We supply mid-priced restaurants that want dishes carried from the kitchen to the table in a way that guests notice. We need a food delivery robot: the figure of a waitress standing behind an open three-shelf trolley.

1. It carries 10 kg on each shelf, 30 kg in all. Guests lift the dishes off themselves. Covered dishes of 360 x 260 mm, up to 200 mm tall, must pass in and out from either side.
2. It cruises at 0.3 m/s, reaches 0.6 m/s, and works 8 hours on a charge.
3. Aisles are narrow: at most 1,000 mm long and 600 mm wide, turning on the spot within a 1,100 mm circle. It stands no taller than 1,800 mm.
4. Fully laden, it climbs 1:12 ramps and holds still on them, also when power fails.
5. Our sites have a magnetic floor strip, 30 to 50 mm wide and 1.2 mm thick, with 125 kHz tags at the tables. It must follow these.
6. It stops for people and chairs in its path. Staff walking behind it can stop it by hand.
7. It can be operated from either side, and it speaks the table's number.
8. Spilled soup and wet mops must not reach the electrics. No cable shows.
9. Batteries, fuses and wiring are reached without taking the figure off.
10. Empty, it weighs at most 85 kg, so that a small crew can lift it over a step.
11. We expect 120 a year, at a middle price. The maker is a sheet-metal and plastics workshop. It has no fibreglass lay-up, and this volume can't pay for injection moulds of body size.

The designer's answer:

**What the ramp and the aisle ask**

I plan on 70 kg empty, but adding up the pieces gives nearer 76 kg, so I load the drive with 76 + 30 = 106 kg. On 1:12 the slope pulls 106 x 9.81 x 0.083 = 86 N. Rolling at 2 % adds 21 N. The same ramp bends the floor under the robot, so the wheels must follow it.

The aisle fixes the plan: 500 mm wide, 924 mm long with the bumper, with a curved nose and a half-round tail.

**One base, turning about its middle**

| Choice | Taken | Rejected, and why |
|---|---|---|
| Layout | Figure and trolley on one base | Figure towing a trolley: a 608 mm trolley and the 30 mm bumper leave 362 mm for the figure's own base. A 40 kg unit then tips at 40 x 9.81 x 181 / 1,326 = 54 N at the shoulder |
| Drive axle | 135 mm ahead of the line between trolley and gown | Under the figure, 98 mm behind that line: the nose corner sweeps a 1.46 m circle, against 1.03 m |
| Drive wheels | On sprung arms, between four castors | Rigid: at the ramp's foot they hang 12 mm in the air |
| Arms | Fixed, hands on the top shelf | Driven: guests lift the dishes, so the joints would earn nothing |
| Body | Rotomoulded nylon | Vacuum-formed halves: a seam down every visible part |
| Battery | Two 12 V, 20 Ah lead-acid | Lithium: lighter, but dearer, and the 12 kg low in the base helps it stand |

**Drive wheels that follow the floor**

Each 150 mm wheel sits 120 mm behind its arm's pivot. With the castors trailing, their wheels touch 583 mm apart, 320 and 263 mm from the axle. The ramp's foot therefore opens 320 x 263 / 583 / 12 = 12 mm. The arm lets the wheel rise 13 mm to a rubber buffer and drop 14.5 mm to a washer.

The spring is 3.5 mm wire with five active coils, about 7.4 N/mm. Pressed in by 21 mm it gives 155 N at 85 mm from the pivot, or 110 N at the wheel. The unit's own weight brings this to an estimated 150 N.

Torque per wheel is (86 + 21) / 2 x 0.075 = 4.0 N m. A 0.32 N m motor through 30:1 at 75 % gives 7.2 N m, rated at 7. At 76 rpm the wheel runs 0.6 m/s. The spring-applied brake holds 0.5 x 30 = 15 N m against 3.2 N m.

Two 6003 bearings, 16 mm between centres, carry the axle, so the gearhead sees only torque through a jaw coupling. A straight buffer hit of about 840 N puts 840 x 26 / 16 = 1.4 kN on the outer bearing, against a static rating of 3.25 kN. If the wheel slides sideways in that hit, friction of 0.5 adds 420 x 75 / 16 = 2.0 kN. The total of about 3.3 kN exceeds the rating, so the bearings must sit further apart, on a longer spacer and in a longer housing, and then be tested.

**Seeing the strip, and people**

The guide bar's underside is 28 mm above the floor, 27 mm above the strip, and the sensor reads from 20 to 40 mm. Its hanger is aluminium, so the magnetic field isn't disturbed. The tag reader hangs behind it.

A laser scanner sits in a groove across the nose and triggers 300 mm ahead of the bumper. Braking pulls the trailing arms up, which cuts the 300 N of wheel load to 229 N. With friction of 0.5, 114 N then stops 106 kg from 0.6 m/s in 0.17 m. Going down a ramp only 28 N is left and the distance grows to 0.68 m, so ramps are taken at 0.3 m/s, which brings it back to 0.17 m.

The scanner's plane passes over a foot stretched out on the floor. Under the groove, a foam bumper 30 mm thick and 480 mm wide therefore covers the nose from 35 to 125 mm above the floor. A contact strip in it stops the robot at a touch.

**A tall nylon figure that may grow**

Nylon takes up water and can swell by 0.7 %. Between hem and neck, 1,232 mm, that is 9 mm. Apart from its arms, the figure is therefore fixed only at its hem. A 30 x 30 x 3 mm steel spine guides it at waist and neck through 32 mm square holes. If the spine alone took 100 N at the shoulder, its foot would see 100 x 1,217 / 2,657 = 46 MPa.

Where a screw joins two mouldings it tightens a metal sleeve, and a rubber washer presses the walls. Each arm stands on its hand, and a keyhole at the shoulder slides on a stud with 10 mm of float.

**Pieces and how they are made**

| Pieces | Material | Process | What it asks of the shape |
|---|---|---|---|
| Base cover, gown, torso, head, arms, console | PA6, 3 mm; base 4 mm | Rotomoulded, routed, drilled in jigs, painted | Even walls, round edges; one mould for both arms |
| Shelves, nose bands | Steel DC01, 1.5 mm | Laser, brake, rolls; welded to the posts, powder coated | Straight flanges; the curved rim is a separate strip |
| Chassis plate, swing arms, forks | Steel S235, 3 to 4 mm | Laser, brake, weld | Bearing and gearhead seats bored after welding |
| Posts, cross tubes, spine | Steel S235 tube | Sawn, welded | Square or rectangular section |
| Deck, top frame | Aluminium 5052, 3 mm | Laser | Clinched nuts and standoffs |
| Axles, pins | Steel C45 | Turned; bearing seat ground | Bearing seat and groove in one chucking |
| Bearing housings, pillars | Aluminium 6061 | Turned | Housing seat and groove in one chucking |
| Hatches; visor | ABS; acrylic | Laser; formed hot and trimmed | Flat; open to one side |

Motors, wheels, castors, trays, scanner, bumper, screens and switches are bought.

**Soup above, electrics below**

The base's top is closed. The battery opening lies under the lowest tray, with a lid on a foam seal and its screws inside the seal. Rubber gaskets under the trolley's sides cover the base's screw holes. The main switch sits 262 mm up, above mops.

The charging lead runs along the left of the base and the sensors' leads along the right. Motor and brake leads have slack at the swing arms. Looms pass under the cover's step and climb the spine. They reach the console through the hollow arms, so none shows.

The stop button has two contacts. One opens the drive relay. The other removes motor torque and closes the brakes. The bumper opens both circuits through two relays on the main board.

**Building and servicing it**

1. Weld the chassis; pin in the drive units; close the springs under their bridges; add castors.
2. Fit sensors, pillars, electrics deck and top frame, then lower the base cover, with scanner and bumper on it, over them.
3. Strap in the batteries, close the lid, bolt on the spine, and screw down the welded trolley.
4. Join head, torso and gown on the bench, lower them over the spine and screw the hem from below.
5. Add arms, switch panel, console and end screens.

Batteries, fuses and the main board come out through a 440 x 326 mm opening in the top frame. Two hatches between the shelves reach the looms. For a tyre, the drive unit drops out from below.

**Check against the brief**

1. Load and dishes: the lowest gap between a tray's lip and the rim above is 229 mm, and the side opening is 460 mm long; met. 30 kg on the trolley: to be tested.
2. Speed: met by motor speed, 3,000 / 30 = 100 rpm at the wheel against 76, and by torque. Eight hours: 42 W (an estimate) x 8 = 336 Wh of 480 Wh; to be tested. A battery aged to 70 % falls short, since lead-acid gives less over 8 hours than its 20-hour rating: missed. The pair must grow to 26 Ah: with 0.9 for the faster discharge, 624 x 0.7 x 0.9 = 393 Wh, for about 5 of the 8.5 kg left. This leaves 393 / 8 - 42 = 7 W for the camera under 6 and for any error in the 42 W, so both draws are to be measured. Batteries of that size, about 166 x 125 x 175 mm each, are 250 mm wide side by side. They would cover the sensor hanger's nuts, 228 mm apart, and the scanner's and bumper's leads, so this part of the base has to be laid out anew.
3. Size: 924 x 534 x 1,600 mm over the bumper, the screens' screws and the switch; circle 1,035 mm; met.
4. Ramp: torque and brakes suffice. Grip needs friction of 0.29 to climb nose first and 0.35 to hold with the nose downhill, and more at the ramp's foot, where the springs relax. Wet tiles: to be tested, and until then a sure hold is missed. The wheel springs must press harder, as the friction found there and a laden mass of up to 85 + 30 = 115 kg demand, or the robot may slide into people; this unloads the castors further. The springs' wire and preload have to be worked out from that friction.
5. Strip: sensor height met; tag reading to be tested.
6. Stopping: the button's head stands 7 mm out of the back, 1,070 mm up; met. The scanner sees one plane, under 200 mm high, and the bumper feels only what it meets from 35 to 125 mm up, and nothing feels what lies between the two, so table tops, outstretched arms, chair rungs and hanging feet are missed. A depth camera must watch every height above the bumper; its place and field of view, its computing and its lead have to be worked out. Scanner and bumper: to be tested. The bumper opens the stop circuit, but from 0.6 m/s the robot still slides 0.17 m after the touch, far more than 30 mm of foam can take up: missed. Wheel load, bumper depth and the speed near people must be matched to each other, and the push then measured.
7. A touch screen at each end and a loudspeaker: met.
8. No cable shows: met. Spills: to be tested. Wet mops: not shown, since the motors and brakes hang open under the base, from 35 mm above the floor, and the charging socket sits 83 mm up; their sealing has to be specified and tried with a mop.
9. Service with the figure in place: met.
10. Mass: 70 kg planned, 76 kg by adding up. The larger batteries bring it to about 81 kg, so it is met only if the other changes add no more than 3.5 kg; to be weighed.
11. Processes suit the workshop; price not costed, so that need stays open until parts, labour and the moulds' share over 120 a year are added up.

Two trade-offs remain, and each leaves a need missed. The springs take 300 N off the castors, so about 445 x 175 / 1,326 = 59 N sideways at the shoulder lifts one side's castors, and roughly 100 N tips the empty robot. The base must widen toward 600 mm, main switch included, and get fixed feet beside the castors, on their outer side, just high enough to clear the bend at a ramp's ends. At 270 mm from the middle they raise this toward 745 x 270 / 1,326 = 152 N, a little less for the lean before they touch, to be proved by a push test. Chassis, cover, bumper, trolley and castors all follow that width and have to be laid out anew. And since the brakes close without power, a robot with a flat battery can't be rolled away. Nor can one whose bumper rests on a trapped foot, as the pressed strip keeps the drives off and the brakes closed. The brakes need one hand release that frees both and springs back when let go. Its lever, and pulls that don't tug at the brakes as the arms swing, have to be worked out.

The model that follows still lacks these eight changes: the larger batteries, the stronger wheel springs, the axle bearings set further apart, the depth camera, the bumper and speed matched to the braking, the motors', brakes' and charging socket's sealing against mops, the wider base with its feet, and the brakes' hand release. Please keep the robot away from guests until all eight are in and proved.

design.py (build123d, millimetres) builds the pieces and their assembly, and ends with product, the parts list, where each made piece names the folder of its shop programs. Its other words: bodies: what moves as one, the first standing still; joins: how the copies of a body hold; joints: a tree, each at 0 in the pose drawn; holds_by: the pair that keeps a setting, or hand, or load; loose: taken away before the rest moves; stops: copies that meet at the end of a range; rolls: how it runs on the floor; springs: their two ends; cables: drawn only; order: each copy with the way it comes from, and how far; show: about six seconds of the product at work; along: threaded on before the wire is fixed; carries: the load of its use; yearly: how many are made in a year; spec: the ratings, loads, sizes and flows of such a product; drives: what moves each axis; tools: tool points with their payload. Part 1 of 4:

FILE: design.py
"""Restaurant waiter robot: a fixed figure behind a three-shelf trolley, on one strip-following base.

It drives toward -x. Trolley and gown meet at x = 0. Side -1 is its left, +1 its right.
"""

import functools
import math

from build123d import *


SIDES = (-1, 1)
UP, DOWN, AHEAD, BEHIND = (0, 0, 1), (0, 0, -1), (-1, 0, 0), (1, 0, 0)
ON, UNDER = (Align.CENTER, Align.CENTER, Align.MIN), (Align.CENTER, Align.CENTER, Align.MAX)
CLEAR = {3: 3.4, 4: 4.5, 5: 5.5, 6: 6.6, 8: 9}  # clearance holes, ISO 273 medium
PITCH = {3: 0.5, 4: 0.7, 5: 0.8, 6: 1, 8: 1.25}
RIVET_NUT = {4: (6.2, 11, 1, 11, 4.5), 5: (7.5, 12.7, 1, 13, 5.5)}  # slotted, for plastics: hole, head, its height, length when set, thread
STANDOFF_D = {3: 4.2, 4: 7.1, 6: 8.7}  # holes for self-clinching standoffs
CLINCH = {4: (5.4, 7.9, 2), 6: (8.7, 11, 4)}  # self-clinching nuts: hole, body, its height
WELD_NUT_HOLE = 10.5  # DIN 929 M8
BUSHING_D = 20  # holes for the snap bushings that cables pass
PANEL_HOLE = 22.3  # IEC 60947-5-1 hole for 22 mm buttons and sockets


def both(points):
    """The points (x, y) and their images on the other side."""
    return [(x, side * y) for side in SIDES for x, y in points]


def grid(x, y, dx, dy):
    return [(x + i * dx / 2, y + k * dy / 2) for i in SIDES for k in SIDES]


def polar(radius, angle, x=0, y=0):
    return x + radius * math.cos(math.radians(angle)), y + radius * math.sin(math.radians(angle))


# ---- Catalogue units, from their data sheets
CASTOR_D = 75  # wheel diameter
CASTOR_W = 25  # tread width
CASTOR_H = 100  # total height, floor to plate top
CASTOR_PL = 77  # plate length
CASTOR_PW = 67  # plate width
CASTOR_PT = 2.5  # plate thickness
CASTOR_HX = 61.5  # bolt holes apart, along the plate's length
CASTOR_HY = 51.5  # bolt holes apart, along its width
CASTOR_HOLE = 8.2  # bolt hole
CASTOR_OFF = 30  # axle behind the swivel axis
CASTOR_HUB = 32  # hub length, between the fork's legs
CASTOR_AXLE = 8  # axle bolt
CASTOR_T = 2.5  # fork sheet thickness
CASTOR_RACE = 50  # diameter of the swivel bearing
CASTOR_RH = 9  # height of the swivel bearing
STOP_D = 22  # threaded body in the hole
STOP_COLLAR = 29.5  # collar diameter
STOP_COLLAR_H = 11  # collar height
STOP_HEAD = 40  # mushroom head diameter
STOP_HEAD_H = 19  # head height
STOP_RISE = 39  # head's top above the panel
STOP_TRAVEL = 5  # travel to the latch
STOP_PANEL = 2  # panel thickness that it is drawn for
STOP_MAX_PANEL = 5  # thickest panel
STOP_NUT = 29  # fixing ring diameter
STOP_NUT_H = 6  # fixing ring height
STOP_DEEP = 47  # depth behind the panel's front
STOP_BLOCK_W = 10  # width of one contact block
STOP_BLOCK_L = 38  # length of the contact blocks
STOP_BLOCKS = 2  # contact blocks side by side
STOP_SCREW = 5.5  # head of a terminal screw, turned from behind
PUSH_BARREL = 22  # barrel thread, major diameter
PUSH_HEAD = 25  # head diameter
PUSH_HEAD_H = 2.2  # head height
PUSH_BUTTON = 17  # button diameter
PUSH_RAISE = 0.3  # how far the button stands above the head
PUSH_TRAVEL = 3  # button travel
PUSH_THREAD_L = 16  # threaded length behind the panel's front
PUSH_DEPTH = 30  # depth behind the panel's front, without the tabs
PUSH_TABS = [[-5.5, 0], [0, 0], [5.5, 0]]  # tabs' places, x and y
PUSH_TAB_L = 7  # tab length
PUSH_NUT = 25  # nut across flats
PUSH_PANEL = 2  # panel thickness for which the nut is drawn
HEXAGON_M = 3  # both threads, major diameter
HEXAGON_PITCH = 0.5  # thread pitch
HEXAGON_L = 40  # length of the hexagon, the height that it gives
HEXAGON_STUD = 6  # stud length
HEXAGON_AF = 5.5  # width across flats
HEXAGON_DEPTH = 6  # female thread depth
LEDGE_HOLE = 16  # hole in the panel
LEDGE_HEAD = 20  # head diameter
LEDGE_TALL = 1.5  # head height above the panel
LEDGE_CROWN = 0.3  # how much of that is domed
LEDGE_DEEP = 9  # depth behind the panel's front
LEDGE_PANEL_MIN = 0.8  # thinnest panel
LEDGE_PANEL_MAX = 3.2  # thickest panel
LEDGE_WALL = 1.14  # finger thickness
LEDGE_FINGERS = 6  # fingers
SPEAKER_W = 66  # frame's width, both ways
SPEAKER_DEEP = 33  # depth behind the flange
SPEAKER_CUT = 61  # cut-out
SPEAKER_PITCH = 53  # between the screw holes, both ways
SPEAKER_HOLE = 3.6  # screw hole
SPEAKER_TRAY = 19  # basket depth
SPEAKER_MAG = 45  # magnet diameter
SPEAKER_MAG_T = 8  # magnet thickness
SPEAKER_MAG_ID = 22  # magnet's hole
SPEAKER_PLATE = 3  # thickness of each steel plate at the magnet
BRAKE_D = 46  # coil body's diameter
BRAKE_L = 25  # length from the motor's tail
BRAKE_PCD = 40  # circle of the three mounting screws
BRAKE_DISC = 4  # friction disc's thickness
ISOLATOR_BARREL = 36  # barrel thread, major diameter
ISOLATOR_THREAD_L = 16  # threaded length behind the panel's front
ISOLATOR_FLANGE = 44  # flange diameter
ISOLATOR_FLANGE_H = 3  # flange height
ISOLATOR_KNOB = 34  # knob diameter
ISOLATOR_RISE = 16  # knob's top above the panel
ISOLATOR_STEM = 10  # diameter and depth of the knob's stem
ISOLATOR_DEEP = 40  # depth behind the panel's front, without the studs
ISOLATOR_STUDS = [(-9, 0), (9, 0)]  # places of the two M6 studs
ISOLATOR_STUD_L = 14  # stud length
ISOLATOR_NUT_H = 6  # fixing nut's height
ISOLATOR_TURN = 90  # from on to off

# ---- Outline in plan, shared by base cover, chassis and shelves
WIDTH = 500
NOSE_X, NOSE_R, CORNER_R, NOSE_FLAT = -608, 640, 40, 2
NOSE_SWEEP = math.degrees(math.asin((WIDTH / 2 - CORNER_R) / math.hypot(NOSE_R - CORNER_R, NOSE_FLAT)) - math.atan2(NOSE_FLAT, NOSE_R - CORNER_R))
TAIL_X = 36  # centre of the half-round tail

# ---- Base cover, here rotomoulded nylon like the whole figure
SKIRT_Z, STEP_Z, TROLLEY_Z = 30, 120, 310
GASKET_W, GASKET_T = 34, 1  # seals the screw holes under each side of the trolley
BASE_Z = TROLLEY_Z - GASKET_T
BASE_WALL, EDGE_R, STEP_R, FLASH = 4, 6, 3, 14  # FLASH: the moulding's closed end, cut off
GROOVE_X, GROOVE_FLOOR, GROOVE_H, GROOVE_R = -520, 161, 40, 8
GROOVE_DRAFT, CORE_DRAFT = 2, 3  # where the nylon shrinks onto its mould: the groove's roof rises to both sides, recesses widen outward
ARCH_X, ARCH_Z, ARCH_R = 115, 17, 58
SOCKET_ANGLE, SOCKET_Z, SOCKET_D, SOCKET_DEPTH = -37, 83, 22, 22  # charging socket on the left
ISOLATOR_AT, ISOLATOR_HOLE = (-310, WIDTH / 2, 262), ISOLATOR_BARREL + 0.5  # main switch on the right, above feet and mops
SERVICE_X, SERVICE_L, SERVICE_W = -265, 440, 362  # opening under the lowest tray for batteries, fuses and boards
FRAME_LEDGE = 18  # the top frame reaches into it, so that the lid's standoffs stand inside the seal
LID_L, LID_W, LID_T, LID_RIM, LID_GAP = 466, 384, 1.5, 18, 3  # its lid keeps spills out
LID_SCREWS = both([(SERVICE_X + 126 * (k - 1.5), SERVICE_W / 2 - 7) for k in range(4)])
SEAL_W, SEAL_FREE, LID_WASHER_T = 8, 4.5, 1
WELL_R, WELL_X = 200, 26  # opening under the gown
THROUGH_D, STEP_HOLE = 14, 16  # holes that screw heads, standoffs and hem spacers pass, with room for the nylon to swell by 0.7 %
SCANNER_X, SCANNER_PITCH, SCANNER_LEAD = -565, 38, 16
SCANNER_SCREWS = both([(SCANNER_X, SCANNER_PITCH / 2)])
BUMPER_T, BUMPER_W, BUMPER_Z, BUMPER_H = 30, 480, 35, 90  # soft contact bumper across the nose, below the scanner's groove
BUMPER_LEAD, BUMPER_LEAD_Z = 8, 115  # hole for its lead, hidden behind it and above the chassis

# ---- Chassis
CHASSIS_Z, CHASSIS_T, CHASSIS_INSET, CHASSIS_FLANGE = 100, 3, 7, 40
CHASSIS_TOP = CHASSIS_Z + CHASSIS_T
FLANGE_FROM, FLANGE_TO = -500, 28
TUBE_W, TUBE_H, TUBE_T, TAIL_L = 20, 40, 2, 225
WELD_GAP, CROSS_NOTCH = 0.5, 4
CROSS_L = WIDTH - 2 * (CHASSIS_INSET + CHASSIS_T + WELD_GAP)
CROSS_X = (-290, 15)
BAY_L, BAY_W = 158, 456
CASTORS = both([(-485, 170), (98, 180)])  # as far out as they can swivel; the rear ones swing through the arches
CASTOR_SCREWS = [p for x, y in CASTORS for p in grid(x, y, CASTOR_HX, CASTOR_HY)]
PILLAR_D, PILLAR_TAP = 16, 12
LONG_PILLARS, SHORT_PILLARS = both([(-440, 222), (-255, 222), (-35, 222)]), both([(-266, 192), (-34, 192)])
DECK_T, DECK_Z, DECK_X, DECK_L, DECK_W = 3, 200, -150, 270, 414
DECK_TOP, FRAME_Z = DECK_Z + DECK_T, BASE_Z - BASE_WALL - DECK_T
FRAME_X, FRAME_L = -259, 498
TROLLEY_SCREWS = both([(-465, 232), (-232, 232), (-60, 232)])
GOWN_SCREWS = both([polar(222, angle, TAIL_X) for angle in (18, 50, 90)])
# Where a screw holds two mouldings together, it tightens a metal sleeve on the rivet nut's head, and a rubber washer presses the walls
SLEEVE_D, SLEEVE_L, SLEEVE_HOLE = 10, 5, 15
CUSHION_D, CUSHION_FREE, CUSHION_T, PENNY_T = 25, 4, 3, 1.5
HEM_SPACER_D, HEM_SPACER_BORE, HEM_SPIGOT_L = CUSHION_D, CLEAR[6], CHASSIS_T - 0.5
HEM_SPACER_L, HEM_SHOULDER = STEP_Z - RIVET_NUT[5][2] - CHASSIS_TOP, STEP_Z - BASE_WALL - CUSHION_T - CHASSIS_TOP
SENSOR_LEADS, TAIL_LEAD = [(-386, 142), (-341, 142)], polar(184, SOCKET_ANGLE, TAIL_X)
LOOM_Z = CHASSIS_TOP + 8  # the looms dip under the cover's step, far below the deck: nothing runs along them to the electrics

# ---- Drive units; sizes in Y count outward from the middle
AXLE_X, WHEEL_D, WHEEL_W, TRACK = -135, 150, 40, 400
AXLE_Z = WHEEL_D / 2
ARM_L = 120
PIVOT_X = AXLE_X - ARM_L
SWING_T, SWING_IN, SWING_OUT, SWING_TOP, SWING_LOW, SWING_EYE = 4, 112, 176, 130, 32, 16
SWING_Y = (SWING_IN + SWING_OUT) / 2
WEB_FROM, WEB_TO = -195, -72
PIN_D, BUSH_OD, BUSH_FLANGE, END_PLAY = 12, 14, 1, 0.5
FORK_T, FORK_W = 3, 30
FORK_SPAN = SWING_OUT - SWING_IN + 2 * (BUSH_FLANGE + END_PLAY + FORK_T)
PIN_HEAD, PIN_HEAD_H, PIN_PLAY, PIN_CENTRE = 18, 3, 0.04, 3
PIN_GROOVE, PIN_GROOVE_D, CLIP_SLOT = FORK_SPAN + 0.8, 11.5, 1.1  # DIN 471 12 x 1
PIN_L = FORK_SPAN + 4.5
GEAR_SQUARE, GEAR_PCD, GEAR_OFFSET, GEAR_PILOT, GEAR_L, MOTOR_L = 80, 94, 15, 34, 44, 40
BRAKE_Y = SWING_IN - GEAR_L - MOTOR_L
GEAR_SCREWS = [polar(GEAR_PCD / 2, angle, -GEAR_OFFSET) for angle in (45, 135, 225, 315)]
GLAND_Y, SHAFT_D = 44, 12
COUPLING_Y, COUPLING_D, COUPLING_HUB, COUPLING_GAP = 118, 40, 16, 12
AXLE_Y = COUPLING_Y + COUPLING_HUB + COUPLING_GAP
BEARING_ID, BEARING_OD, BEARING_W = 17, 35, 10  # 6003
SPACER_L, SPACER_ID, SPACER_OD = 6, BEARING_ID + 0.2, 22  # between the inner rings
BEARING_Y = 169
BEARING_END = BEARING_Y + 2 * BEARING_W + SPACER_L
HOUSING_Y, HOUSING_L, HOUSING_D, HOUSING_LIP = 167, 33, 44, 31
HOUSING_FLANGE, HOUSING_FLANGE_T, HOUSING_PCD, HOUSING_SPIGOT = 70, 6, 57, HOUSING_D - 0.05
HOUSING_SCREWS = [polar(HOUSING_PCD / 2, angle) for angle in (0, 90, 180, 270)]
BORE_GROOVE_D, BORE_GROOVE_W = 37, 1.6  # DIN 472 35 x 1.5
AXLE_STEP_Y, AXLE_GROOVE_D, COLLAR_D = 165, 16.2, 22  # DIN 471 17 x 1
JOURNAL_D = BEARING_ID + 0.01  # 17 k6, ground
HUB_Y, HUB_L, AXLE_END, AXLE_TAP = 202, 20, 221, 14
CAP_D, CAP_T = 24, 4
LEAD_IN = 0.8  # chamfer where a bearing or bush goes on
SLIP = 0.02  # taken off shafts that slide into H7 bores
KEY_L = 16  # DIN 6885 A: 4 x 4 in the 12 shafts, 5 x 5 in the wheel seat
KEYS = {"gear": (4, SHAFT_D, 2.5, 125), "coupling": (4, SHAFT_D, 2.5, 155.5), "wheel": (5, BEARING_ID, 3, 211.5)}  # width, shaft, depth, middle
SPRING_X, BUFFER_X, BUFFER_D, BUFFER_H = -170, -100, 40, 30
BRIDGE_Z, BRIDGE_T, BRIDGE_W, BRIDGE_SPAN, BRIDGE_L = 180, 4, 56, 165, 216
BRIDGE_SCREWS = grid(0, 0, 194, 30)
SPRING_OD, SPRING_WIRE, SPRING_COILS, SPRING_FREE = 38, 3.5, 5, 69
CUP_D, CUP_T, CUP_PILOT, CUP_BORE, CUP_MOUTH, SPIGOT_D, SPIGOT_H = 42, 2, 29, 25, 27, 30.5, 6
SPRING_L, CUP_PILOT_H = BRIDGE_Z - SWING_TOP - CUP_T, SWING_T - 0.5
POST_D, DROOP_Z, DROOP_WASHER = 10, 113.5, 40
SPRING_POST_L = BRIDGE_Z - DROOP_Z
RELIEF_D, RELIEF_FROM, RELIEF_TO, RELIEF_TAPER = 7, 26, 44, 4  # room for the cup, which swings toward the post as the arm presses into the buffer


def swing_to(x, z, level):
    """The swing arm's angle, wheel up, at which its face at that level meets the point (x, z)."""
    return math.degrees(math.acos((level - AXLE_Z) / math.hypot(x - PIVOT_X, z - AXLE_Z)) - math.atan2(x - PIVOT_X, z - AXLE_Z))


BUMP = round(swing_to(BUFFER_X + BUFFER_D / 2, BRIDGE_Z - BUFFER_H, SWING_TOP), 2)
DROOP = round(swing_to(SPRING_X + DROOP_WASHER / 2, DROOP_Z, SWING_TOP - SWING_T), 2)

# ---- Batteries, floor sensors and electrics
BATTERY_X, BATTERY_L, BATTERY_W, BATTERY_H, POLE_H, POLE_X, POLE_Y = -385, 181, 77, 160, 7, 25, 72
POLE_D, BOOT_BORE = 12, 11.6
PAN_T, PAN_L, PAN_RIM, BATTERY_PLAY = 1.5, 202, 25, 6  # foam strips take up the play
BATTERY_Z = CHASSIS_TOP + PAN_T
STRAP_T, STRAP_W, STRAP_PITCH, PAD_T, PAD_FREE = 2, 40, 184, 8, 12
STRIP_L = 140
STRAP_SCREWS = [(side * STRAP_PITCH / 2, 0) for side in SIDES]
HANGER_X, HANGER_L, HANGER_SPAN, HANGER_W, HANGER_Z, HANGER_T = -359, 86, 202, 248, 47, 2
HANGER_SCREWS = grid(0, 0, 60, 228)
GUIDE_X, GUIDE_L, READER_X, READER_L, SENSOR_H = SENSOR_LEADS[0][0], 180, SENSOR_LEADS[1][0], 100, 19
SENSOR_SCREWS = both([(GUIDE_X, 78), (READER_X, 40)])
EAR_T, EAR = 2, 6  # mounting ears of the units on the deck
UNITS = {"fuse": (-225, -150, 56), "bus": (-225, -55, 64), "relay": (-225, 0, 32), "charge fuse": (-225, 45, 56),
         "radio": (-225, 150, 60), "left driver": (-105, -140, 96), "right driver": (-105, 140, 96)}  # x, y, length
UNIT_SCREWS = [(x + side * (length / 2 + EAR), y) for x, y, length in UNITS.values() for side in SIDES]
UNIT_H = 26
MOTOR_LEADS, LOOM_LEADS, CHARGE_LEAD = both([(-168, 86)]), both([(-31, 66)]), (-31, -98)
DECK_LEADS = [*MOTOR_LEADS, *LOOM_LEADS, CHARGE_LEAD]
BOARD_X, BOARD_L, BOARD_W, BOARD_R, BOARD_T, BOARD_LIFT = -105, 110, 140, 3, 1.6, 9
BOARD_HOLES = [(side * (BOARD_L / 2 - 5), row * (BOARD_W / 2 - 5)) for side in SIDES for row in (-1, 0, 1)]
BOARD_Z = DECK_TOP + BOARD_LIFT
PLUGS = {"supply": (-47, -48), "coil": (-47, -16), "reader": (-47, 12), "guide": (-47, 29), "scanner": (-47, 46), "bumper": (-47, 58), "radio": (-28, 62), "charger": (-28, -62),
         "left brake": (-6, -62), "right brake": (-6, 62), "left driver": (14, -62), "right driver": (14, 62),
         "console": (47, -46), "stop": (47, -28), "lamp": (47, -13), "pause": (47, 14), "power": (47, 28), "eyes": (47, 39), "speaker": (47, 50)}  # sockets on the main board

# ---- Trolley
SHELF_Z, SHELF_T, SHELF_RIM, SHELF_RETURN = (360, 650, 935), 1.5, 50, 35
POST, POST_T, POST_R, POST_PLAY, TROLLEY_L = 25, 1.5, 3, 0.2, 510
POST_X, POST_Y = (POST / 2 - TROLLEY_L, -POST / 2), (WIDTH - POST) / 2
POST_L = SHELF_Z[2] - SHELF_T - TROLLEY_Z
BAND_END = 0.35 - TROLLEY_L  # on the round of the front posts' corners
TRAY_W, TRAY_DEPTH, TRAY_LIP, TRAY_RIM, TRAY_T = 420, 48, 6, 16, 0.8
TRAY_X, TRAY_L, TOP_TRAY_X, TOP_TRAY_L = -262, 468, -378, 336
TRAY_FLOOR = TRAY_LIP - TRAY_DEPTH + TRAY_T
SMALL_PLUG_D = 8
NOSE_PLUGS = both([(-552, 216), (-556, 48)])
DOME = ((0, -180, 180, 130, 0, 3, 3), (40, -172, 172, 123, 0, 3, 3), (85, -146, 146, 102, 0, 3, 3), (116, -112, 112, 74, 0, 3, 3), (128, -84, 84, 50, 0, 3, 3))
DOME_T = 2

# ---- Console
CONSOLE_X, CONSOLE_L, CONSOLE_H, CONSOLE_R, CONSOLE_FLASH = -84, 156, 72, 8, 12
CONSOLE_TOP = SHELF_Z[2] + CONSOLE_H
NOTCH_X, NOTCH_W, NOTCH_R = -60, 228, 20
BUTTONS = [(-108, y) for y in (-90, 0, 90)]
POD_X, POD_Z, POD_L, POD_H, POD_T, POD_R, POD_EDGE = -85, 946, 150, 120, 14, 3, 0.8
POD_SCREWS = [(i * 65, k * 50) for k in (-1, 0, 1) for i in (-1, 0, 1) if i or k]
POD_PILOT, POD_HOLE = 2.7, 4.3  # for 3.5 tapping screws
RIM_SCREWS, CONSOLE_SCREWS = POD_SCREWS[:3], POD_SCREWS[3:]
NUT_PLATE_L, NUT_PLATE_H, NUT_PLATE_T, GLUE_LINE = 138, 60, 1.5, 0.1
BEZEL, BEZEL_T, BEZEL_PLAY, SCREEN_POCKET, POCKET_R = 84, 5, 0.4, 92, 5
SCREEN_LEAD, SCREEN_LEAD_D = (-112, 965), 22
PUSH_END = PUSH_DEPTH + PUSH_TAB_L
SPEAKER_AT, SPEAKER_STANDOFF, SPEAKER_FLANGE = (-110, 45), 8, 0.8
SPEAKER_SCREWS = grid(*SPEAKER_AT, SPEAKER_PITCH, SPEAKER_PITCH)
GRILLE = [(0, 0), *(polar(10 * ring, 60 * k / ring) for ring in (1, 2) for k in range(6 * ring))]

# ---- Figure; rows are height, front, back, half width, x of the widest line, fullness in front and behind
WALL, WAIST_Z, NECK_Z = 3, 945, 1352
GOWN_X = 4  # room for the flat front to warp
GOWN = ((STEP_Z, -300, 286, 250, 36, 2.5, 2), (170, -300, 283, 248, 38, 2.5, 2), (276, -280, 272, 240, 44, 2.5, 2), (394, -250, 257, 228, 52, 2.5, 2.1),
        (510, -220, 241, 213, 60, 2.5, 2.2), (616, -190, 231, 201, 68, 2.5, 2.3), (676, -175, 235, 197, 74, 2.5, 2.4), (742, -160, 252, 198, 82, 2.5, 2.4),
        (797, -145, 260, 198, 88, 2.5, 2.4), (852, -120, 250, 190, 94, 2.5, 2.4), (900, -80, 229, 166, 98, 2.5, 2.4), (WAIST_Z, -34, 209, 134, 100, 2.5, 2.5))
SPINE_X = 100
TORSO = tuple((z, front, back, half, SPINE_X, n_front, n_back) for z, front, back, half, n_front, n_back in (
    (WAIST_Z, -38, 214, 138, 2.5, 2.5), (1000, -39, 216, 140, 2.5, 2.5), (1010, -34, 212, 135, 2.5, 2.5),  # belt
    (1070, -47, 218, 147, 2.5, 2.5), (1117, -62, 220, 156, 2.7, 2.5), (1172, -72, 220, 165, 2.9, 2.6), (1210, -74, 219, 169, 2.9, 2.6), (1248, -53, 213, 170, 2.8, 2.6),
    (1284, -12, 200, 170, 2.7, 2.6), (1312, 18, 185, 163, 2.5, 2.5), (1330, 37, 174, 128, 2.3, 2.3), (1343, 48, 166, 76, 2.1, 2.1), (NECK_Z, 52, 163, 53, 2, 2)))
HEAD = ((NECK_Z, 54, 161, 50, 106, 2, 2), (1366, 50, 160, 50, 106, 2, 2), (1382, 39, 167, 56, 108, 2, 2), (1408, 14, 193, 73, 118, 2, 2), (1432, -4, 210, 87, 130, 2.1, 2),
        (1455, -10, 219, 96, 135, 2.2, 2), (1484, -7, 223, 100, 135, 2.3, 2), (1527, 0, 216, 95, 135, 2.3, 2), (1554, 9, 202, 83, 132, 2.3, 2), (1573, 28, 184, 67, 124, 2.2, 2),
        (1591, 61, 154, 40, 114, 2, 2), (1598, 86, 131, 19, 109, 2, 2), (1600, 104, 113, 4, 108, 2, 2))
UPPER_ARM = ((968, 92, 149, 25, 120, 2.5, 2.5), (1013, 82, 150, 27, 116, 2.5, 2.5), (1118, 68, 150, 30, 109, 2.6, 2.6), (1215, 57, 149, 32, 103, 2.7, 2.7),
             (1278, 54, 146, 32, 100, 2.7, 2.7), (1303, 60, 140, 30, 100, 2.6, 2.6), (1318, 73, 128, 21, 100, 2.4, 2.4), (1325, 88, 113, 10, 100, 2.1, 2.1), (1326, 96, 104, 3, 100, 2, 2))
FLANK_Y = 170.1  # the torso at the arms' studs
ARM_Y, ELBOW_X, ELBOW_Z, ELBOW_R, ELBOW_W, ELBOW_EDGE, ARM_BLEND = FLANK_Y + 33, 126, 965, 38, 68, 18, 3
FOREARM_W, FOREARM_H, FOREARM_R, HAND_X, HAND_PLAY = 56, 58, 22, -70, 3
HAND_SCREW_X, HAND_SLOT = (-50, -24), 14  # slots in the top shelf
HAND_SCREWS = both([(x, ARM_Y) for x in HAND_SCREW_X])
# Each arm stands on its hand, and a keyhole in its inner wall slides over a stud on the torso
ARM_SCREW_Z, STUD_HEAD, FELT_T = 1268, 20, 2.5
KEYHOLE_DROP, ARM_FLOAT = 26, 10  # ARM_FLOAT: how far the shoulder may lie high or low
ARM_LEAD_Z, LEAD_HOLE = ARM_SCREW_Z - KEYHOLE_DROP, 16  # the leads' plugs pass
FLANK_HOLES = ((RIVET_NUT[5][0], ARM_SCREW_Z), (LEAD_HOLE, ARM_LEAD_Z))
VISOR_X, VISOR_Z, VISOR_R, VISOR_SLOPE, VISOR_T = 91, 1480, 30, 30, 1.8
FACE_W, FACE_H, FACE_R = 124, 60, 8  # window behind the visor
MOUTH_X, MOUTH_Z, MOUTH_R = -2, 1415, 10
HATCH_Z, HATCH_W, HATCH_H, HATCH_T = (480, 767), 320, 206, 3
REACH_D, REACH_HOLES = 114, [(side * 68, z) for side in SIDES for z in HATCH_Z]  # for a hand, behind the hatches
HATCH_SCREWS = grid(0, 0, HATCH_W - 26, HATCH_H - 26)
HATCH_PLACES = [(y, z + dz) for z in HATCH_Z for y, dz in HATCH_SCREWS]
SPINE, SPINE_T, SPINE_R, SPINE_TOP, SPINE_HOLE = 30, 3, 4, 1535, 32
EYE_X, EYE_Z, EYE_L, EYE_W, EYE_PITCH = SPINE_X - SPINE / 2 - HEXAGON_L, 1496, 116, 54, 40
EYE_HOLES = both([(0, EYE_PITCH / 2)])
FOOT, FOOT_T = 110, 6
FOOT_SCREWS = grid(0, 0, 80, 80)
SPINE_Z = CHASSIS_TOP + FOOT_T
WAIST_T, WAIST_L, WAIST_W = 3, 130, 170
WAIST_PLATE_Z = WAIST_Z - RIVET_NUT[5][2] - SLEEVE_L - WAIST_T
WAIST_SCREWS, WAIST_LEADS = grid(0, 0, 90, 140), both([(0, 35)])
TIE_Z = (400, 620, 840)
HAND_HOLE_L, HAND_HOLE_W = 110, 100  # opening through the waist
NECK_SCREWS, NECK_LEAD = [(0, -31), (0, 31), (35, 0)], (-30, 0)
RECESS_X, RECESS_W, RECESS_H, RECESS_R, ACCESS_D = 183, 140, 108, 14, 89  # in the back; the stop button stands out of it by more than its travel
PANEL_X, PANEL_Z, PANEL_W, PANEL_H, PANEL_T = RECESS_X + RIVET_NUT[4][2] + STOP_PANEL, 1070, 124, 92, STOP_PANEL
PANEL_SCREWS = grid(0, 0, PANEL_W - 20, PANEL_H - 20)
STOP_Y, POWER_Y = -22, 20
LAMP_X, LAMP_Z, LAMP_TILT, LAMP_D, LAMP_DEPTH, LAMP_SEAT = 19, 1311, 43, 12, 24, 10
LAMP_WAY = (-math.sin(math.radians(LAMP_TILT)), 0, math.cos(math.radians(LAMP_TILT)))
BIB_W, BIB_H, BIB_R, BIB_DROP, BIB_DEPTH, BIB_FLARE = 126, 68, 18, 60, 5, 55  # sunk panel on the chest, under the lamp and parallel to its seat
SASH_AT, SASH_WAY, SASH_W, SASH_END = (100, -170, 1315), (-0.37, 1, 0.65), 102, 1016


# ======== Helpers

def at(x, y, z, way=UP):
    """A place whose z points that way."""
    return Location(Plane((x, y, z), x_dir=(0, 1, 0) if way[0] else (1, 0, 0), z_dir=way))


def holes(d, places, depth=None):
    """Drills through all at places (x, y), or so deep to either side of each location."""
    with Locations(*places):
        Cylinder(d / 2, 2 * (depth or 2000), mode=Mode.SUBTRACT)


def bent(thickness, *corners):
    """Section of a sheet whose middle runs through square corners; inside radius is one thickness."""
    points = [Vector(p) for p in corners]
    lefts = [(b - a).normalized().rotate(Axis.Z, 90) * (thickness / 2) for a, b in zip(points, points[1:])]
    shifts = [lefts[0], *(a + b for a, b in zip(lefts, lefts[1:])), lefts[-1]]
    face = Face(Wire.make_polygon([p + s for p, s in zip(points, shifts)] + [p - s for p, s in zip(points, shifts)][::-1]))
    for point, shift, a, b in zip(points[1:], shifts[1:], lefts, lefts[1:]):
        inward = math.copysign(1, a.cross(b).Z)
        for way, radius in ((inward, thickness), (-inward, 2 * thickness)):
            face = face.fillet_2d(radius, [face.vertices().sort_by_distance(point + shift * way)[0]])
    return face


def turned(*profile):
    """Revolves the outline (diameter, z) about Z."""
    with BuildPart() as piece:
        with BuildSketch(Plane.XZ):
            Polygon(*[(d / 2, z) for d, z in profile], align=None)
        revolve(axis=Axis.Z)
    return piece.part


def ring(outside, bore, length):
    return turned((bore, 0), (outside, 0), (outside, length), (bore, length))


def box_tube(w, h, wall, radius, length):
    with BuildPart() as tube:
        with BuildSketch():
            RectangleRounded(w, h, radius)
            RectangleRounded(w - 2 * wall, h - 2 * wall, radius - wall, mode=Mode.SUBTRACT)
        extrude(amount=length)
    return tube.part


def plan(inset=0, rear=None):
    """The robot's outline from above, drawn in by inset; it ends square at x = rear, or in the round tail."""
    half = WIDTH / 2 - inset
    with BuildSketch() as outline:
        with BuildLine():
            nose = CenterArc((NOSE_X + NOSE_R, 0), NOSE_R - inset, 180 - NOSE_SWEEP, 2 * NOSE_SWEEP)
            flat = Line(nose @ 1, nose @ 1 + (nose % 1) * NOSE_FLAT)
            corner = JernArc(flat @ 1, flat % 1, CORNER_R - inset, 90 - NOSE_SWEEP)
            side = Line(corner @ 1, (TAIL_X if rear is None else rear, -half))
            mirror([*flat.edges(), *corner.edges(), *side.edges()], about=Plane.XZ)
            if rear is None:
                CenterArc((TAIL_X, 0), half, -90, 180)
            else:
                Line((rear, -half), (rear, half))
        make_face()
    return outline.sketch


def even(rows, count):
    """Rows at even steps, on curves that pass through the given ones and never overshoot them."""
    steps = [math.hypot(b[0] - a[0], max(abs(v - u) for u, v in zip(a[1:4], b[1:4]))) for a, b in zip(rows, rows[1:])]
    rates = [[(v - u) / h for u, v in zip(a, b)] for a, b, h in zip(rows, rows[1:], steps)]
    slopes = [rates[0], *([2 * p * q / (p + q) if p * q > 0 else 0 for p, q in zip(a, b)] for a, b in zip(rates, rates[1:])), rates[-1]]
    out = []
    for i in range(count):
        s, k = i * sum(steps) / (count - 1), 0
        while k < len(steps) - 1 and s > steps[k]:
            s, k = s - steps[k], k + 1
        t, h = s / steps[k], steps[k]
        out.append([(1 + 2 * t) * (1 - t) ** 2 * a + t * (1 - t) ** 2 * h * p + t * t * (3 - 2 * t) * b + t * t * (t - 1) * h * q
                    for a, b, p, q in zip(rows[k], rows[k + 1], slopes[k], slopes[k + 1])])
    return out


def section(z, front, back, half, mid, n_front, n_back, count=28):
    """Points round one row: n = 2 is an ellipse, 3 is full."""
    points = []
    for k in range(count):
        c, s = polar(1, 360 * (k + 3.5) / count)
        depth, n = (back - mid, n_back) if c > 0 else (mid - front, n_front)
        reach = (abs(c) ** n + abs(s) ** n) ** (-1 / n)
        points.append(Vector(mid + depth * reach * c, half * reach * s, z))
    return points


@functools.cache
def body(rows, wall=0, count=30):
    """A smooth upright solid through the rows, or the room that lies one wall inside it."""
    rings = [section(*row) for row in even(rows, count)]
    if wall:
        rings = [[p - (points[(k + 1) % len(points)] - points[k - 1]).cross(rings[min(i + 1, count - 1)][k] - rings[max(i - 1, 0)][k]).normalized() * wall
                  for k, p in enumerate(points)] for i, points in enumerate(rings)]
        for end in (0, -1):
            level = sum(p.Z for p in rings[end]) / len(rings[end])
            rings[end] = [Vector(p.X, p.Y, level) for p in rings[end]]
    return Solid.make_loft([Wire([Edge.make_spline(points, periodic=True, parameters=list(range(len(points) + 1)))]) for points in rings])


def between(low, high, front=-1000):
    """All that lies between two heights, behind front."""
    return Solid.make_box(2000, 2000, high - low, Plane((front, -1000, low)))


def sharp_edges(solid):
    """The edges whose two faces don't run into each other."""
    normals = {}
    for face in solid.faces():
        for edge in face.edges():
            normals.setdefault(edge, []).append(face.normal_at(edge @ 0.5))
    return [edge for edge, (a, *b) in normals.items() if b and a.dot(b[0]) < 0.99]


# ======== Mouldings: each *_form gives the outer shape, or with a wall the room inside

def scanner_groove(wall):
    """Across the nose: a level floor, and a roof that rises to both sides."""
    with BuildPart() as groove:
        for y in (-WIDTH, 0, WIDTH):
            with BuildSketch(Plane.XZ.offset(y)):
                with Locations((GROOVE_X + wall, GROOVE_FLOOR - wall)):
                    RectangleRounded(WIDTH, GROOVE_H + 2 * wall + abs(y) * math.tan(math.radians(GROOVE_DRAFT)), GROOVE_R + wall, align=(Align.MAX, Align.MIN))
        loft(ruled=True)
    return groove.part


def base_block(wall):
    groove = scanner_groove(wall)
    with BuildPart() as form:
        extrude(Pos(0, 0, SKIRT_Z - FLASH + wall) * plan(wall), amount=BASE_Z - SKIRT_Z + FLASH - 2 * wall, dir=UP)
        with BuildSketch(Plane.XZ):
            with Locations((-wall, STEP_Z - wall)):  # the step that the gown stands on
                RectangleRounded(WIDTH, WIDTH, max(STEP_R + wall, 1), align=Align.MIN)
        extrude(amount=WIDTH, both=True, mode=Mode.SUBTRACT)
        add(groove, mode=Mode.SUBTRACT)
    return form.part


def base_form(wall=0):
    with BuildPart() as form:
        add(base_block(wall))
        fillet(sharp_edges(form.part), EDGE_R - wall)
    return form.part


def well():
    """Outline of the opening under the gown."""
    with BuildSketch() as outline:
        with Locations((TAIL_X, 0)):
            Circle(WELL_R)
        with Locations((WELL_X, 0)):
            Rectangle(WIDTH, WIDTH, align=(Align.MIN, Align.CENTER), mode=Mode.INTERSECT)
        fillet(outline.vertices().group_by(Axis.X)[0], 20)
    return outline.sketch


def tail_place(depth=0):
    return at(*polar(WIDTH / 2 - depth, SOCKET_ANGLE, TAIL_X), SOCKET_Z) * Rot(0, 0, SOCKET_ANGLE) * Rot(0, 90, 0)


def tail_way(sense=1):
    return (*polar(sense, SOCKET_ANGLE), 0)


def make_base_cover():
    with BuildPart() as cover:
        add(base_form())
        add(base_form(BASE_WALL), mode=Mode.SUBTRACT)
        split(bisect_by=Plane.XY.offset(SKIRT_Z))
        with BuildSketch(Plane.XZ):
            with Locations((ARCH_X, ARCH_Z)):
                Circle(ARCH_R)
        extrude(amount=WIDTH, both=True, mode=Mode.SUBTRACT)
        with BuildSketch(Plane.XY.offset(BASE_Z)):
            with Locations((SERVICE_X, 0)):
                RectangleRounded(SERVICE_L, SERVICE_W, 20)
        extrude(amount=-BASE_WALL, mode=Mode.SUBTRACT)
        extrude(Pos(0, 0, STEP_Z) * well(), amount=BASE_WALL, dir=DOWN, mode=Mode.SUBTRACT)
        holes(THROUGH_D, [(x, y, BASE_Z) for x, y in TROLLEY_SCREWS + LONG_PILLARS], BASE_WALL)
        holes(STEP_HOLE, [(x, y, STEP_Z) for x, y in GOWN_SCREWS], BASE_WALL)
        holes(CLEAR[3], [(x, y, GROOVE_FLOOR) for x, y in SCANNER_SCREWS], BASE_WALL)
        holes(SCANNER_LEAD, [(SCANNER_X, 0, GROOVE_FLOOR)], BASE_WALL)
        holes(BUMPER_LEAD, [at(NOSE_X, 0, BUMPER_LEAD_Z, AHEAD)], 2 * BASE_WALL)
        holes(PANEL_HOLE, [tail_place()], 2 * BASE_WALL)
        holes(ISOLATOR_HOLE, [at(*ISOLATOR_AT, (0, 1, 0))], 2 * BASE_WALL)
    return cover.part


def gown_form(wall=0):
    form = body(GOWN, wall) & (between(STEP_Z + wall, WAIST_Z - wall, GOWN_X + wall) if wall else between(0, NECK_Z, GOWN_X))
    return form.fillet(EDGE_R - wall, sharp_edges(form))


def hand_hole():
    return Pos(SPINE_X, 0) * RectangleRounded(HAND_HOLE_L, HAND_HOLE_W, 12)


def make_gown():
    openings = [Pos(0, 0, WAIST_Z) * hand_hole(), Pos(0, 0, STEP_Z) * well()]
    with BuildPart() as gown:
        add(gown_form())
        add(gown_form(WALL), mode=Mode.SUBTRACT)
        for opening in openings:
            extrude(opening, amount=2 * WALL, both=True, mode=Mode.SUBTRACT)
        holes(REACH_D, [at(GOWN_X, y, z, AHEAD) for y, z in REACH_HOLES], 2 * WALL)
        holes(RIVET_NUT[5][0], [(x, y, STEP_Z) for x, y in GOWN_SCREWS], 2 * WALL)
        holes(SLEEVE_HOLE, [(SPINE_X + x, y, WAIST_Z) for x, y in WAIST_SCREWS], 2 * WALL)
        holes(RIVET_NUT[4][0], [at(GOWN_X, y, z, AHEAD) for y, z in HATCH_PLACES], 2 * WALL)
    return gown.part


def lamp_place(depth=0):
    return at(LAMP_X, 0, LAMP_Z, LAMP_WAY) * Pos(0, 0, -depth)


def recess(width, height, radius, flare, depth, wall):
    """A pocket with its floor on z = 0 and sides that lean outward, grown by a wall."""
    lean, grow = math.tan(math.radians(flare)), wall * math.tan(math.radians(45 - flare / 2))
    with BuildPart() as pocket:
        for z in (0, depth):
            with BuildSketch(Plane.XY.offset(z - wall)):
                more = grow + z * lean
                RectangleRounded(width + 2 * more, height + 2 * more, radius + more)
        loft(ruled=True)
        fillet(pocket.edges().group_by(Axis.Z)[0], EDGE_R + wall)
    return pocket.part


def switch_recess(wall):
    return at(RECESS_X, 0, PANEL_Z, BEHIND) * recess(RECESS_W, RECESS_H, RECESS_R, CORE_DRAFT, RECESS_H, wall)


def torso_form(wall=0):
    seat = LAMP_SEAT + wall / 4  # a flat in the collar for the lamp
    bib = lamp_place(BIB_DEPTH) * Pos(0, BIB_DROP) * recess(BIB_W, BIB_H, BIB_R, BIB_FLARE, 2.4 * BIB_DEPTH, wall)
    form = body(TORSO, wall, 70) - switch_recess(wall) - bib
    form = form.fillet(EDGE_R - wall, [edge for edge in sharp_edges(form) if WAIST_Z + EDGE_R < (edge @ 0.5).Z < NECK_Z - EDGE_R])
    form -= lamp_place(wall) * Solid.make_cone(seat, seat + 17, 10)
    form = form & between(WAIST_Z + wall, NECK_Z - wall) if wall else form
    return form.fillet(EDGE_R - wall, form.faces().filter_by(GeomType.PLANE).sort_by(Axis.Z)[0].edges())


def spine_hole():
    return Pos(SPINE_X, 0, NECK_Z) * RectangleRounded(SPINE_HOLE, SPINE_HOLE, SPINE_R)


def make_torso():
    openings = [spine_hole(), Pos(0, 0, WAIST_Z) * hand_hole()]
    with BuildPart() as torso:
        add(torso_form())
        add(torso_form(WALL), mode=Mode.SUBTRACT)
        for opening in openings:
            extrude(opening, amount=2 * WALL, both=True, mode=Mode.SUBTRACT)
        holes(RIVET_NUT[5][0], [(SPINE_X + x, y, WAIST_Z) for x, y in WAIST_SCREWS], 2 * WALL)
        holes(SLEEVE_HOLE, [(SPINE_X + x, y, NECK_Z) for x, y in NECK_SCREWS], 2 * WALL)
        holes(LEAD_HOLE, [(SPINE_X + NECK_LEAD[0], 0, NECK_Z)], 2 * WALL)
        for d, z in FLANK_HOLES:
            holes(d, [at(SPINE_X, 0, z, (0, 1, 0))], ARM_Y)
        holes(ACCESS_D, [at(RECESS_X, 0, PANEL_Z, BEHIND)], 2 * WALL)
        holes(RIVET_NUT[4][0], [at(RECESS_X, y, PANEL_Z + z, BEHIND) for y, z in PANEL_SCREWS], 2 * WALL)
        holes(LAMP_D + 0.2, [lamp_place()], 2 * WALL)
    return torso.part


def head_form(wall=0):
    form = body(HEAD, wall) - at(MOUTH_X, -WIDTH / 2, MOUTH_Z, (0, 1, 0)) * Solid.make_cylinder(MOUTH_R + wall, WIDTH)
    return form & between(NECK_Z + wall, 2000) if wall else form


def face_window():
    return Plane.YZ * Pos(0, EYE_Z) * RectangleRounded(FACE_W, FACE_H, FACE_R)


def make_head():
    window, neck = face_window(), spine_hole()
    with BuildPart() as head:
        add(head_form())
        add(head_form(WALL), mode=Mode.SUBTRACT)
        extrude(window, amount=EYE_X, both=True, mode=Mode.SUBTRACT)
        extrude(neck, amount=2 * WALL, both=True, mode=Mode.SUBTRACT)
        holes(RIVET_NUT[5][0], [(SPINE_X + x, y, NECK_Z) for x, y in NECK_SCREWS], 2 * WALL)
        holes(LEAD_HOLE, [(SPINE_X + NECK_LEAD[0], 0, NECK_Z)], 2 * WALL)
    return head.part


def visor_outline():
    """The visor from the side: a wedge with a round tip."""
    with BuildSketch(Plane.XZ) as outline:
        with BuildLine():
            tip = CenterArc((VISOR_X, VISOR_Z), VISOR_R, -90, 180 - VISOR_SLOPE)
            Polyline(tip @ 1, tip @ 1 + (tip % 1) * 160, (-40, VISOR_Z - VISOR_R), tip @ 0)
        make_face()
    return outline.sketch


def make_visor():
    outline = visor_outline()
    with BuildPart() as visor:
        add(body(HEAD, -VISOR_T))
        extrude(outline, amount=WIDTH / 4, both=True, mode=Mode.INTERSECT)
        add(body(HEAD), mode=Mode.SUBTRACT)
    return visor.part


@functools.cache
def arm_form(wall=0):
    with BuildPart() as arm:
        with Locations(at(ELBOW_X, 0, ELBOW_Z, (0, 1, 0))):
            Cylinder(ELBOW_R - wall, ELBOW_W - 2 * wall)
        fillet(arm.edges().filter_by(GeomType.CIRCLE), ELBOW_EDGE - wall)
        with BuildSketch(Plane.YZ.offset(HAND_X + wall)):
            with Locations((0, ELBOW_Z)):
                RectangleRounded(FOREARM_W - 2 * wall, FOREARM_H - 2 * wall, FOREARM_R - wall)
        extrude(amount=ELBOW_X - HAND_X - 10)
        fillet(arm.faces().sort_by(Axis.X)[0].edges(), EDGE_R - wall)
        add(body(UPPER_ARM, wall, 44))
        if ARM_BLEND + wall > 0:
            fillet(sharp_edges(arm.part), ARM_BLEND + wall)
    return arm.part


def keyhole():
    """Seen from the side: the wide slot that the stud's head and the leads pass, and the narrow one above it."""
    wide, narrow = STUD_HEAD + 2, SLEEVE_D + 2
    return [Plane.XZ * Pos(SPINE_X, ARM_LEAD_Z + length / 2) * SlotCenterToCenter(abs(length), width, rotation=90)
            for length, width in ((-KEYHOLE_DROP, wide), (KEYHOLE_DROP + ARM_FLOAT, narrow))]


def make_arm(side):
    """Both arms come from one mould and are opened from opposite sides."""
    slots = keyhole()
    with BuildPart() as arm:
        add(arm_form())
        add(arm_form(WALL), mode=Mode.SUBTRACT)
        inner, way = -side * FOREARM_W / 2, (0, side, 0)
        for slot in slots:
            extrude(slot, amount=ELBOW_W, dir=(0, -side, 0), mode=Mode.SUBTRACT)
        holes(LEAD_HOLE, [at(HAND_X, 0, ELBOW_Z, AHEAD)], 12)
        holes(SMALL_PLUG_D, [at(ELBOW_X, -inner, ELBOW_Z, way)], 12)  # the mould's vent
        holes(RIVET_NUT[5][0], [(x, 0, ELBOW_Z - FOREARM_H / 2) for x in HAND_SCREW_X], 2 * WALL)
    return arm.part


def make_left_arm():
    return make_arm(-1)


def make_right_arm():
    return make_arm(1)


def console_plan(inset=0, rise=0):
    """The console's outline so far above the shelf."""
    notch = inset + rise * math.tan(math.radians(CORE_DRAFT))
    with BuildSketch() as outline:
        with Locations((CONSOLE_X, 0)):
            Rectangle(CONSOLE_L - 2 * inset, WIDTH - 2 * inset)
        with Locations((NOTCH_X - notch, 0)):  # room for the figure's waist
            RectangleRounded(CONSOLE_L, NOTCH_W + 2 * notch, NOTCH_R + notch, align=(Align.MIN, Align.CENTER), mode=Mode.SUBTRACT)
        corners = outline.vertices().group_by(Axis.X)
        fillet(corners[0] + corners[-1], CONSOLE_R - inset)
    return outline.sketch


def console_form(wall=0):
    outlines = [Pos(0, 0, SHELF_Z[2] + rise) * console_plan(wall, rise) for rise in (wall - CONSOLE_FLASH, CONSOLE_H - wall)]
    with BuildPart() as form:
        loft(outlines, ruled=True)
        fillet(form.edges().group_by(Axis.Z)[-1], EDGE_R - wall)
    return form.part


def hand_notches():
    """Seen from behind: the arches that the hands pass through."""
    return [Plane.YZ * Pos(side * ARM_Y, ELBOW_Z + FOREARM_H / 2 + HAND_PLAY) * RectangleRounded(FOREARM_W + 2 * HAND_PLAY, 100, FOREARM_R + HAND_PLAY, align=(Align.CENTER, Align.MAX))
            for side in SIDES]


def make_console():
    notches = hand_notches()
    with BuildPart() as console:
        add(console_form())
        add(console_form(WALL), mode=Mode.SUBTRACT)
        split(bisect_by=Plane.XY.offset(SHELF_Z[2]))
        for notch in notches:
            extrude(notch, amount=20, dir=AHEAD, mode=Mode.SUBTRACT)
        holes(PANEL_HOLE, BUTTONS)
        holes(SCREEN_LEAD_D, [at(SCREEN_LEAD[0], 0, SCREEN_LEAD[1], (0, 1, 0))])
        holes(POD_HOLE, [at(POD_X + x, side * WIDTH / 2, POD_Z + z, (0, 1, 0)) for side in SIDES for x, z in CONSOLE_SCREWS], 2 * WALL)
    return console.part


def make_nut_plate():
    """Bonded into each end of the console, for the pod's screws; about the pod's middle."""
    with BuildPart() as plate:
        with BuildSketch():
            with Locations((0, CONSOLE_SCREWS[-1][1] / 2)):
                RectangleRounded(NUT_PLATE_L, NUT_PLATE_H, POD_R)
        extrude(amount=NUT_PLATE_T)
        holes(POD_PILOT, CONSOLE_SCREWS)
        holes(SCREEN_LEAD_D + 2, [(SCREEN_LEAD[0] - POD_X, SCREEN_LEAD[1] - POD_Z)])
    return plate.part


def make_pod():
    """Red end plate of the console; its back lies on z = 0."""
    with BuildPart() as pod:
        with BuildSketch():
            RectangleRounded(POD_L, POD_H, POD_R)
            RectangleRounded(BEZEL + BEZEL_PLAY, BEZEL + BEZEL_PLAY, POCKET_R, mode=Mode.SUBTRACT)
        extrude(amount=POD_T)
        chamfer(pod.faces().sort_by(Axis.Z)[-1].outer_wire().edges(), POD_EDGE)
        with BuildSketch():
            RectangleRounded(SCREEN_POCKET, SCREEN_POCKET, POCKET_R)
        extrude(amount=POD_T - BEZEL_T, mode=Mode.SUBTRACT)
        holes(POD_HOLE, POD_SCREWS)
    return pod.part


def make_hatch():
    with BuildPart() as hatch:
        with BuildSketch():
            RectangleRounded(HATCH_W, HATCH_H, 10)
        extrude(amount=HATCH_T)
        holes(CLEAR[5], HATCH_SCREWS)
    return hatch.part


def make_switch_panel():
    with BuildPart() as panel:
        with BuildSketch():
            RectangleRounded(PANEL_W, PANEL_H, RECESS_R - EDGE_R)
        extrude(amount=PANEL_T)
        holes(CLEAR[5], PANEL_SCREWS)
        holes(PANEL_HOLE, [(STOP_Y, 0), (POWER_Y, 0)])
    return panel.part


def make_sash():
    """Satin band over the left shoulder, down to the belt; without its lettering."""
    with BuildPart() as sash:
        add(body(TORSO, -1.3, 70))
        with Locations(Plane(SASH_AT, z_dir=SASH_WAY)):
            Box(1500, 1500, SASH_W, align=ON, mode=Mode.INTERSECT)
        add(between(SASH_END, NECK_Z - 2), mode=Mode.INTERSECT)
        add(body(TORSO, -0.1, 70), mode=Mode.SUBTRACT)
    return sash.part


# ======== Trolley: sheet steel shelves welded between four posts; a shelf's top face is z = 0

def shelf_pan(tray_x, tray_l, notched):
    t, half, slot = SHELF_T, WIDTH / 2, POST + 2 * POST_PLAY
    side_l, rear_l = TROLLEY_L - 2 * (POST + POST_PLAY), WIDTH - 2 * (POST + POST_PLAY)
    with BuildPart() as pan:
        with BuildSketch():
            add(plan(rear=0))
            with Locations((tray_x, 0)):
                RectangleRounded(tray_l - 2 * TRAY_RIM + 2, TRAY_W - 2 * TRAY_RIM + 2, 20, mode=Mode.SUBTRACT)
            with Locations(*both([(-TROLLEY_L / 2, half)])):  # the flanges start here, between reliefs
                Rectangle(side_l + 2 * t, 6 * t, mode=Mode.SUBTRACT)
            Rectangle(6 * t, rear_l + 2 * t, mode=Mode.SUBTRACT)
            if notched:
                with Locations(*both([(x, POST_Y) for x in POST_X])):
                    Rectangle(slot, slot, mode=Mode.SUBTRACT)
        extrude(amount=t, dir=DOWN)
        for side in SIDES:
            rim = bent(t, (side * (half - 3 * t), -t / 2), (side * (half - t / 2), -t / 2), (side * (half - t / 2), t / 2 - SHELF_RIM), (side * (half - SHELF_RETURN), t / 2 - SHELF_RIM))
            extrude(Plane.YZ.offset(-TROLLEY_L / 2) * rim, amount=side_l / 2, both=True)
        extrude(Plane.XZ * bent(t, (-3 * t, -t / 2), (-t / 2, -t / 2), (-t / 2, -SHELF_RIM)), amount=rear_l / 2, both=True)
    return pan.part


def make_middle_shelf():
    with BuildPart() as shelf:
        add(shelf_pan(TRAY_X, TRAY_L, True))
        holes(SMALL_PLUG_D, NOSE_PLUGS)
    return shelf.part


def make_bottom_shelf():
    with BuildPart() as shelf:
        add(make_middle_shelf())
        holes(CLEAR[6] + 0.4, TROLLEY_SCREWS)
        holes(LEDGE_HOLE, TROLLEY_SCREWS, 2 * SHELF_T)
    return shelf.part


def make_top_shelf():
    with BuildPart() as shelf:
        add(shelf_pan(TOP_TRAY_X, TOP_TRAY_L, False))
        with BuildSketch():
            with Locations(*HAND_SCREWS):
                SlotOverall(HAND_SLOT, CLEAR[6])
        extrude(amount=-SHELF_T, mode=Mode.SUBTRACT)
        with Locations(SPEAKER_AT):
            holes(5, GRILLE)
        holes(STANDOFF_D[3], SPEAKER_SCREWS)
        holes(POD_PILOT, [at(POD_X + x, 0, POD_Z + z - SHELF_Z[2], (0, 1, 0)) for x, z in RIM_SCREWS[:2]])
    return shelf.part


def make_nose_band():
    """Rolled strip that closes a shelf's rim round the nose."""
    with BuildPart() as band:
        with BuildSketch(Plane.XY.offset(-SHELF_RIM)):
            add(plan(rear=BAND_END))
            add(plan(SHELF_T, rear=0), mode=Mode.SUBTRACT)
        extrude(amount=SHELF_RIM - SHELF_T, dir=UP)
    return band.part


def make_front_post():
    return box_tube(POST, POST, POST_T, POST_R, POST_L)


REAR_POST_HOLE = (POD_X + RIM_SCREWS[2][0] - POST_X[1], POD_Z + RIM_SCREWS[2][1] - TROLLEY_Z)


def make_rear_post():
    with BuildPart() as post:
        add(make_front_post())
        holes(POD_PILOT, [at(REAR_POST_HOLE[0], 0, REAR_POST_HOLE[1], (0, 1, 0))])
    return post.part


# ======== Chassis and decks

BRIDGE_NUTS = [(AXLE_X + x, side * SWING_Y + y) for side in SIDES for x, y in BRIDGE_SCREWS]

STRAP_NUTS, HANGER_NUTS = [(BATTERY_X + y, x) for x, y in STRAP_SCREWS], [(HANGER_X + x, y) for x, y in HANGER_SCREWS]


def make_chassis_plate():
    t, half, middle, length = CHASSIS_T, WIDTH / 2 - CHASSIS_INSET, (FLANGE_FROM + FLANGE_TO) / 2, FLANGE_TO - FLANGE_FROM
    with BuildPart() as plate:
        with BuildSketch():
            add(plan(CHASSIS_INSET))
            with Locations((AXLE_X, 0)):  # bay for the two drive units
                RectangleRounded(BAY_L, BAY_W, 4, mode=Mode.SUBTRACT)
            with Locations(*both([(middle, half)])):
                Rectangle(length + 2 * t, 6 * t, mode=Mode.SUBTRACT)
        extrude(amount=t, dir=UP)
        for side in SIDES:
            flange = bent(t, (side * (half - 3 * t), t / 2), (side * (half - t / 2), t / 2), (side * (half - t / 2), -CHASSIS_FLANGE))
            extrude(Plane.YZ.offset(middle) * flange, amount=length / 2, both=True)
        holes(WELD_NUT_HOLE, CASTOR_SCREWS)
        holes(CLEAR[8], [(SPINE_X + x, y) for x, y in FOOT_SCREWS])
        holes(CLEAR[6], LONG_PILLARS + SHORT_PILLARS)
        holes(SLEEVE_D + 0.2, GOWN_SCREWS)
        holes(BUSHING_D, [*SENSOR_LEADS, TAIL_LEAD])
        holes(CLINCH[6][0], BRIDGE_NUTS + STRAP_NUTS + HANGER_NUTS)
        holes(THROUGH_D, SCANNER_SCREWS)  # for the driver
    return plate.part


def make_cross_tube():
    """Runs from flange to flange; a notch in the top of each end clears the flange's bend and vents the tube."""
    with BuildPart() as tube:
        add(box_tube(TUBE_W, TUBE_H, TUBE_T, 2 * TUBE_T, CROSS_L))
        with Locations((0, -TUBE_H / 2, 0), (0, -TUBE_H / 2, CROSS_L)):
            Box(TUBE_W, 2 * CROSS_NOTCH, 2 * CROSS_NOTCH, mode=Mode.SUBTRACT)
    return tube.part


def make_tail_tube():
    return box_tube(TUBE_W, TUBE_H, TUBE_T, 2 * TUBE_T, TAIL_L)


def pillar(length):
    bore, depth = 6, PILLAR_TAP
    return turned((bore, 0), (PILLAR_D - 1, 0), (PILLAR_D, 0.5), (PILLAR_D, length - 0.5), (PILLAR_D - 1, length), (bore, length), *tapped_end(bore, length, -depth),
                  *tapped_end(bore, 0, depth)[::-1])


def tapped_end(thread, face, depth):
    """Outline of a blind tapped hole, from the thread's end to the drill's point."""
    core, way = thread - PITCH[thread], math.copysign(1, depth)
    drilled = face + depth + way * 3 * PITCH[thread]
    return [(thread, face + depth), (core, face + depth), (core, drilled), (0, drilled + way * 0.3 * core)]


def make_long_pillar():
    return pillar(FRAME_Z - CHASSIS_TOP)


def make_short_pillar():
    return pillar(DECK_Z - CHASSIS_TOP)


def make_electrics_deck():
    with BuildPart() as deck:
        with BuildSketch():
            with Locations((DECK_X, 0)):
                RectangleRounded(DECK_L, DECK_W, 10)
        extrude(amount=DECK_T)
        holes(CLEAR[6], SHORT_PILLARS)
        holes(CLINCH[4][0], UNIT_SCREWS)
        holes(STANDOFF_D[3], [(BOARD_X + x, y) for x, y in BOARD_HOLES])
        holes(BUSHING_D, DECK_LEADS)
    return deck.part


def make_top_frame():
    with BuildPart() as frame:
        with BuildSketch():
            with Locations((FRAME_X, 0)):
                RectangleRounded(FRAME_L, WIDTH - 2 * CHASSIS_INSET, 10)
            with Locations((SERVICE_X, 0)):
                RectangleRounded(SERVICE_L, SERVICE_W - 2 * FRAME_LEDGE, 20, mode=Mode.SUBTRACT)
        extrude(amount=DECK_T)
        holes(CLEAR[6], LONG_PILLARS)
        holes(STANDOFF_D[6], TROLLEY_SCREWS)
        holes(STANDOFF_D[4], LID_SCREWS)
    return frame.part


def make_service_lid():
    """Its ends are bent up to press the seal; it is slid back and tilted out through the lowest shelf."""
    half = (LID_L - LID_T) / 2
    with BuildPart() as lid:
        extrude(Plane.XZ * bent(LID_T, (-half, LID_RIM), (-half, LID_T / 2), (half, LID_T / 2), (half, LID_RIM)), amount=LID_W / 2, both=True)
        holes(CLEAR[4], [(x - SERVICE_X, y) for x, y in LID_SCREWS])
    return lid.part
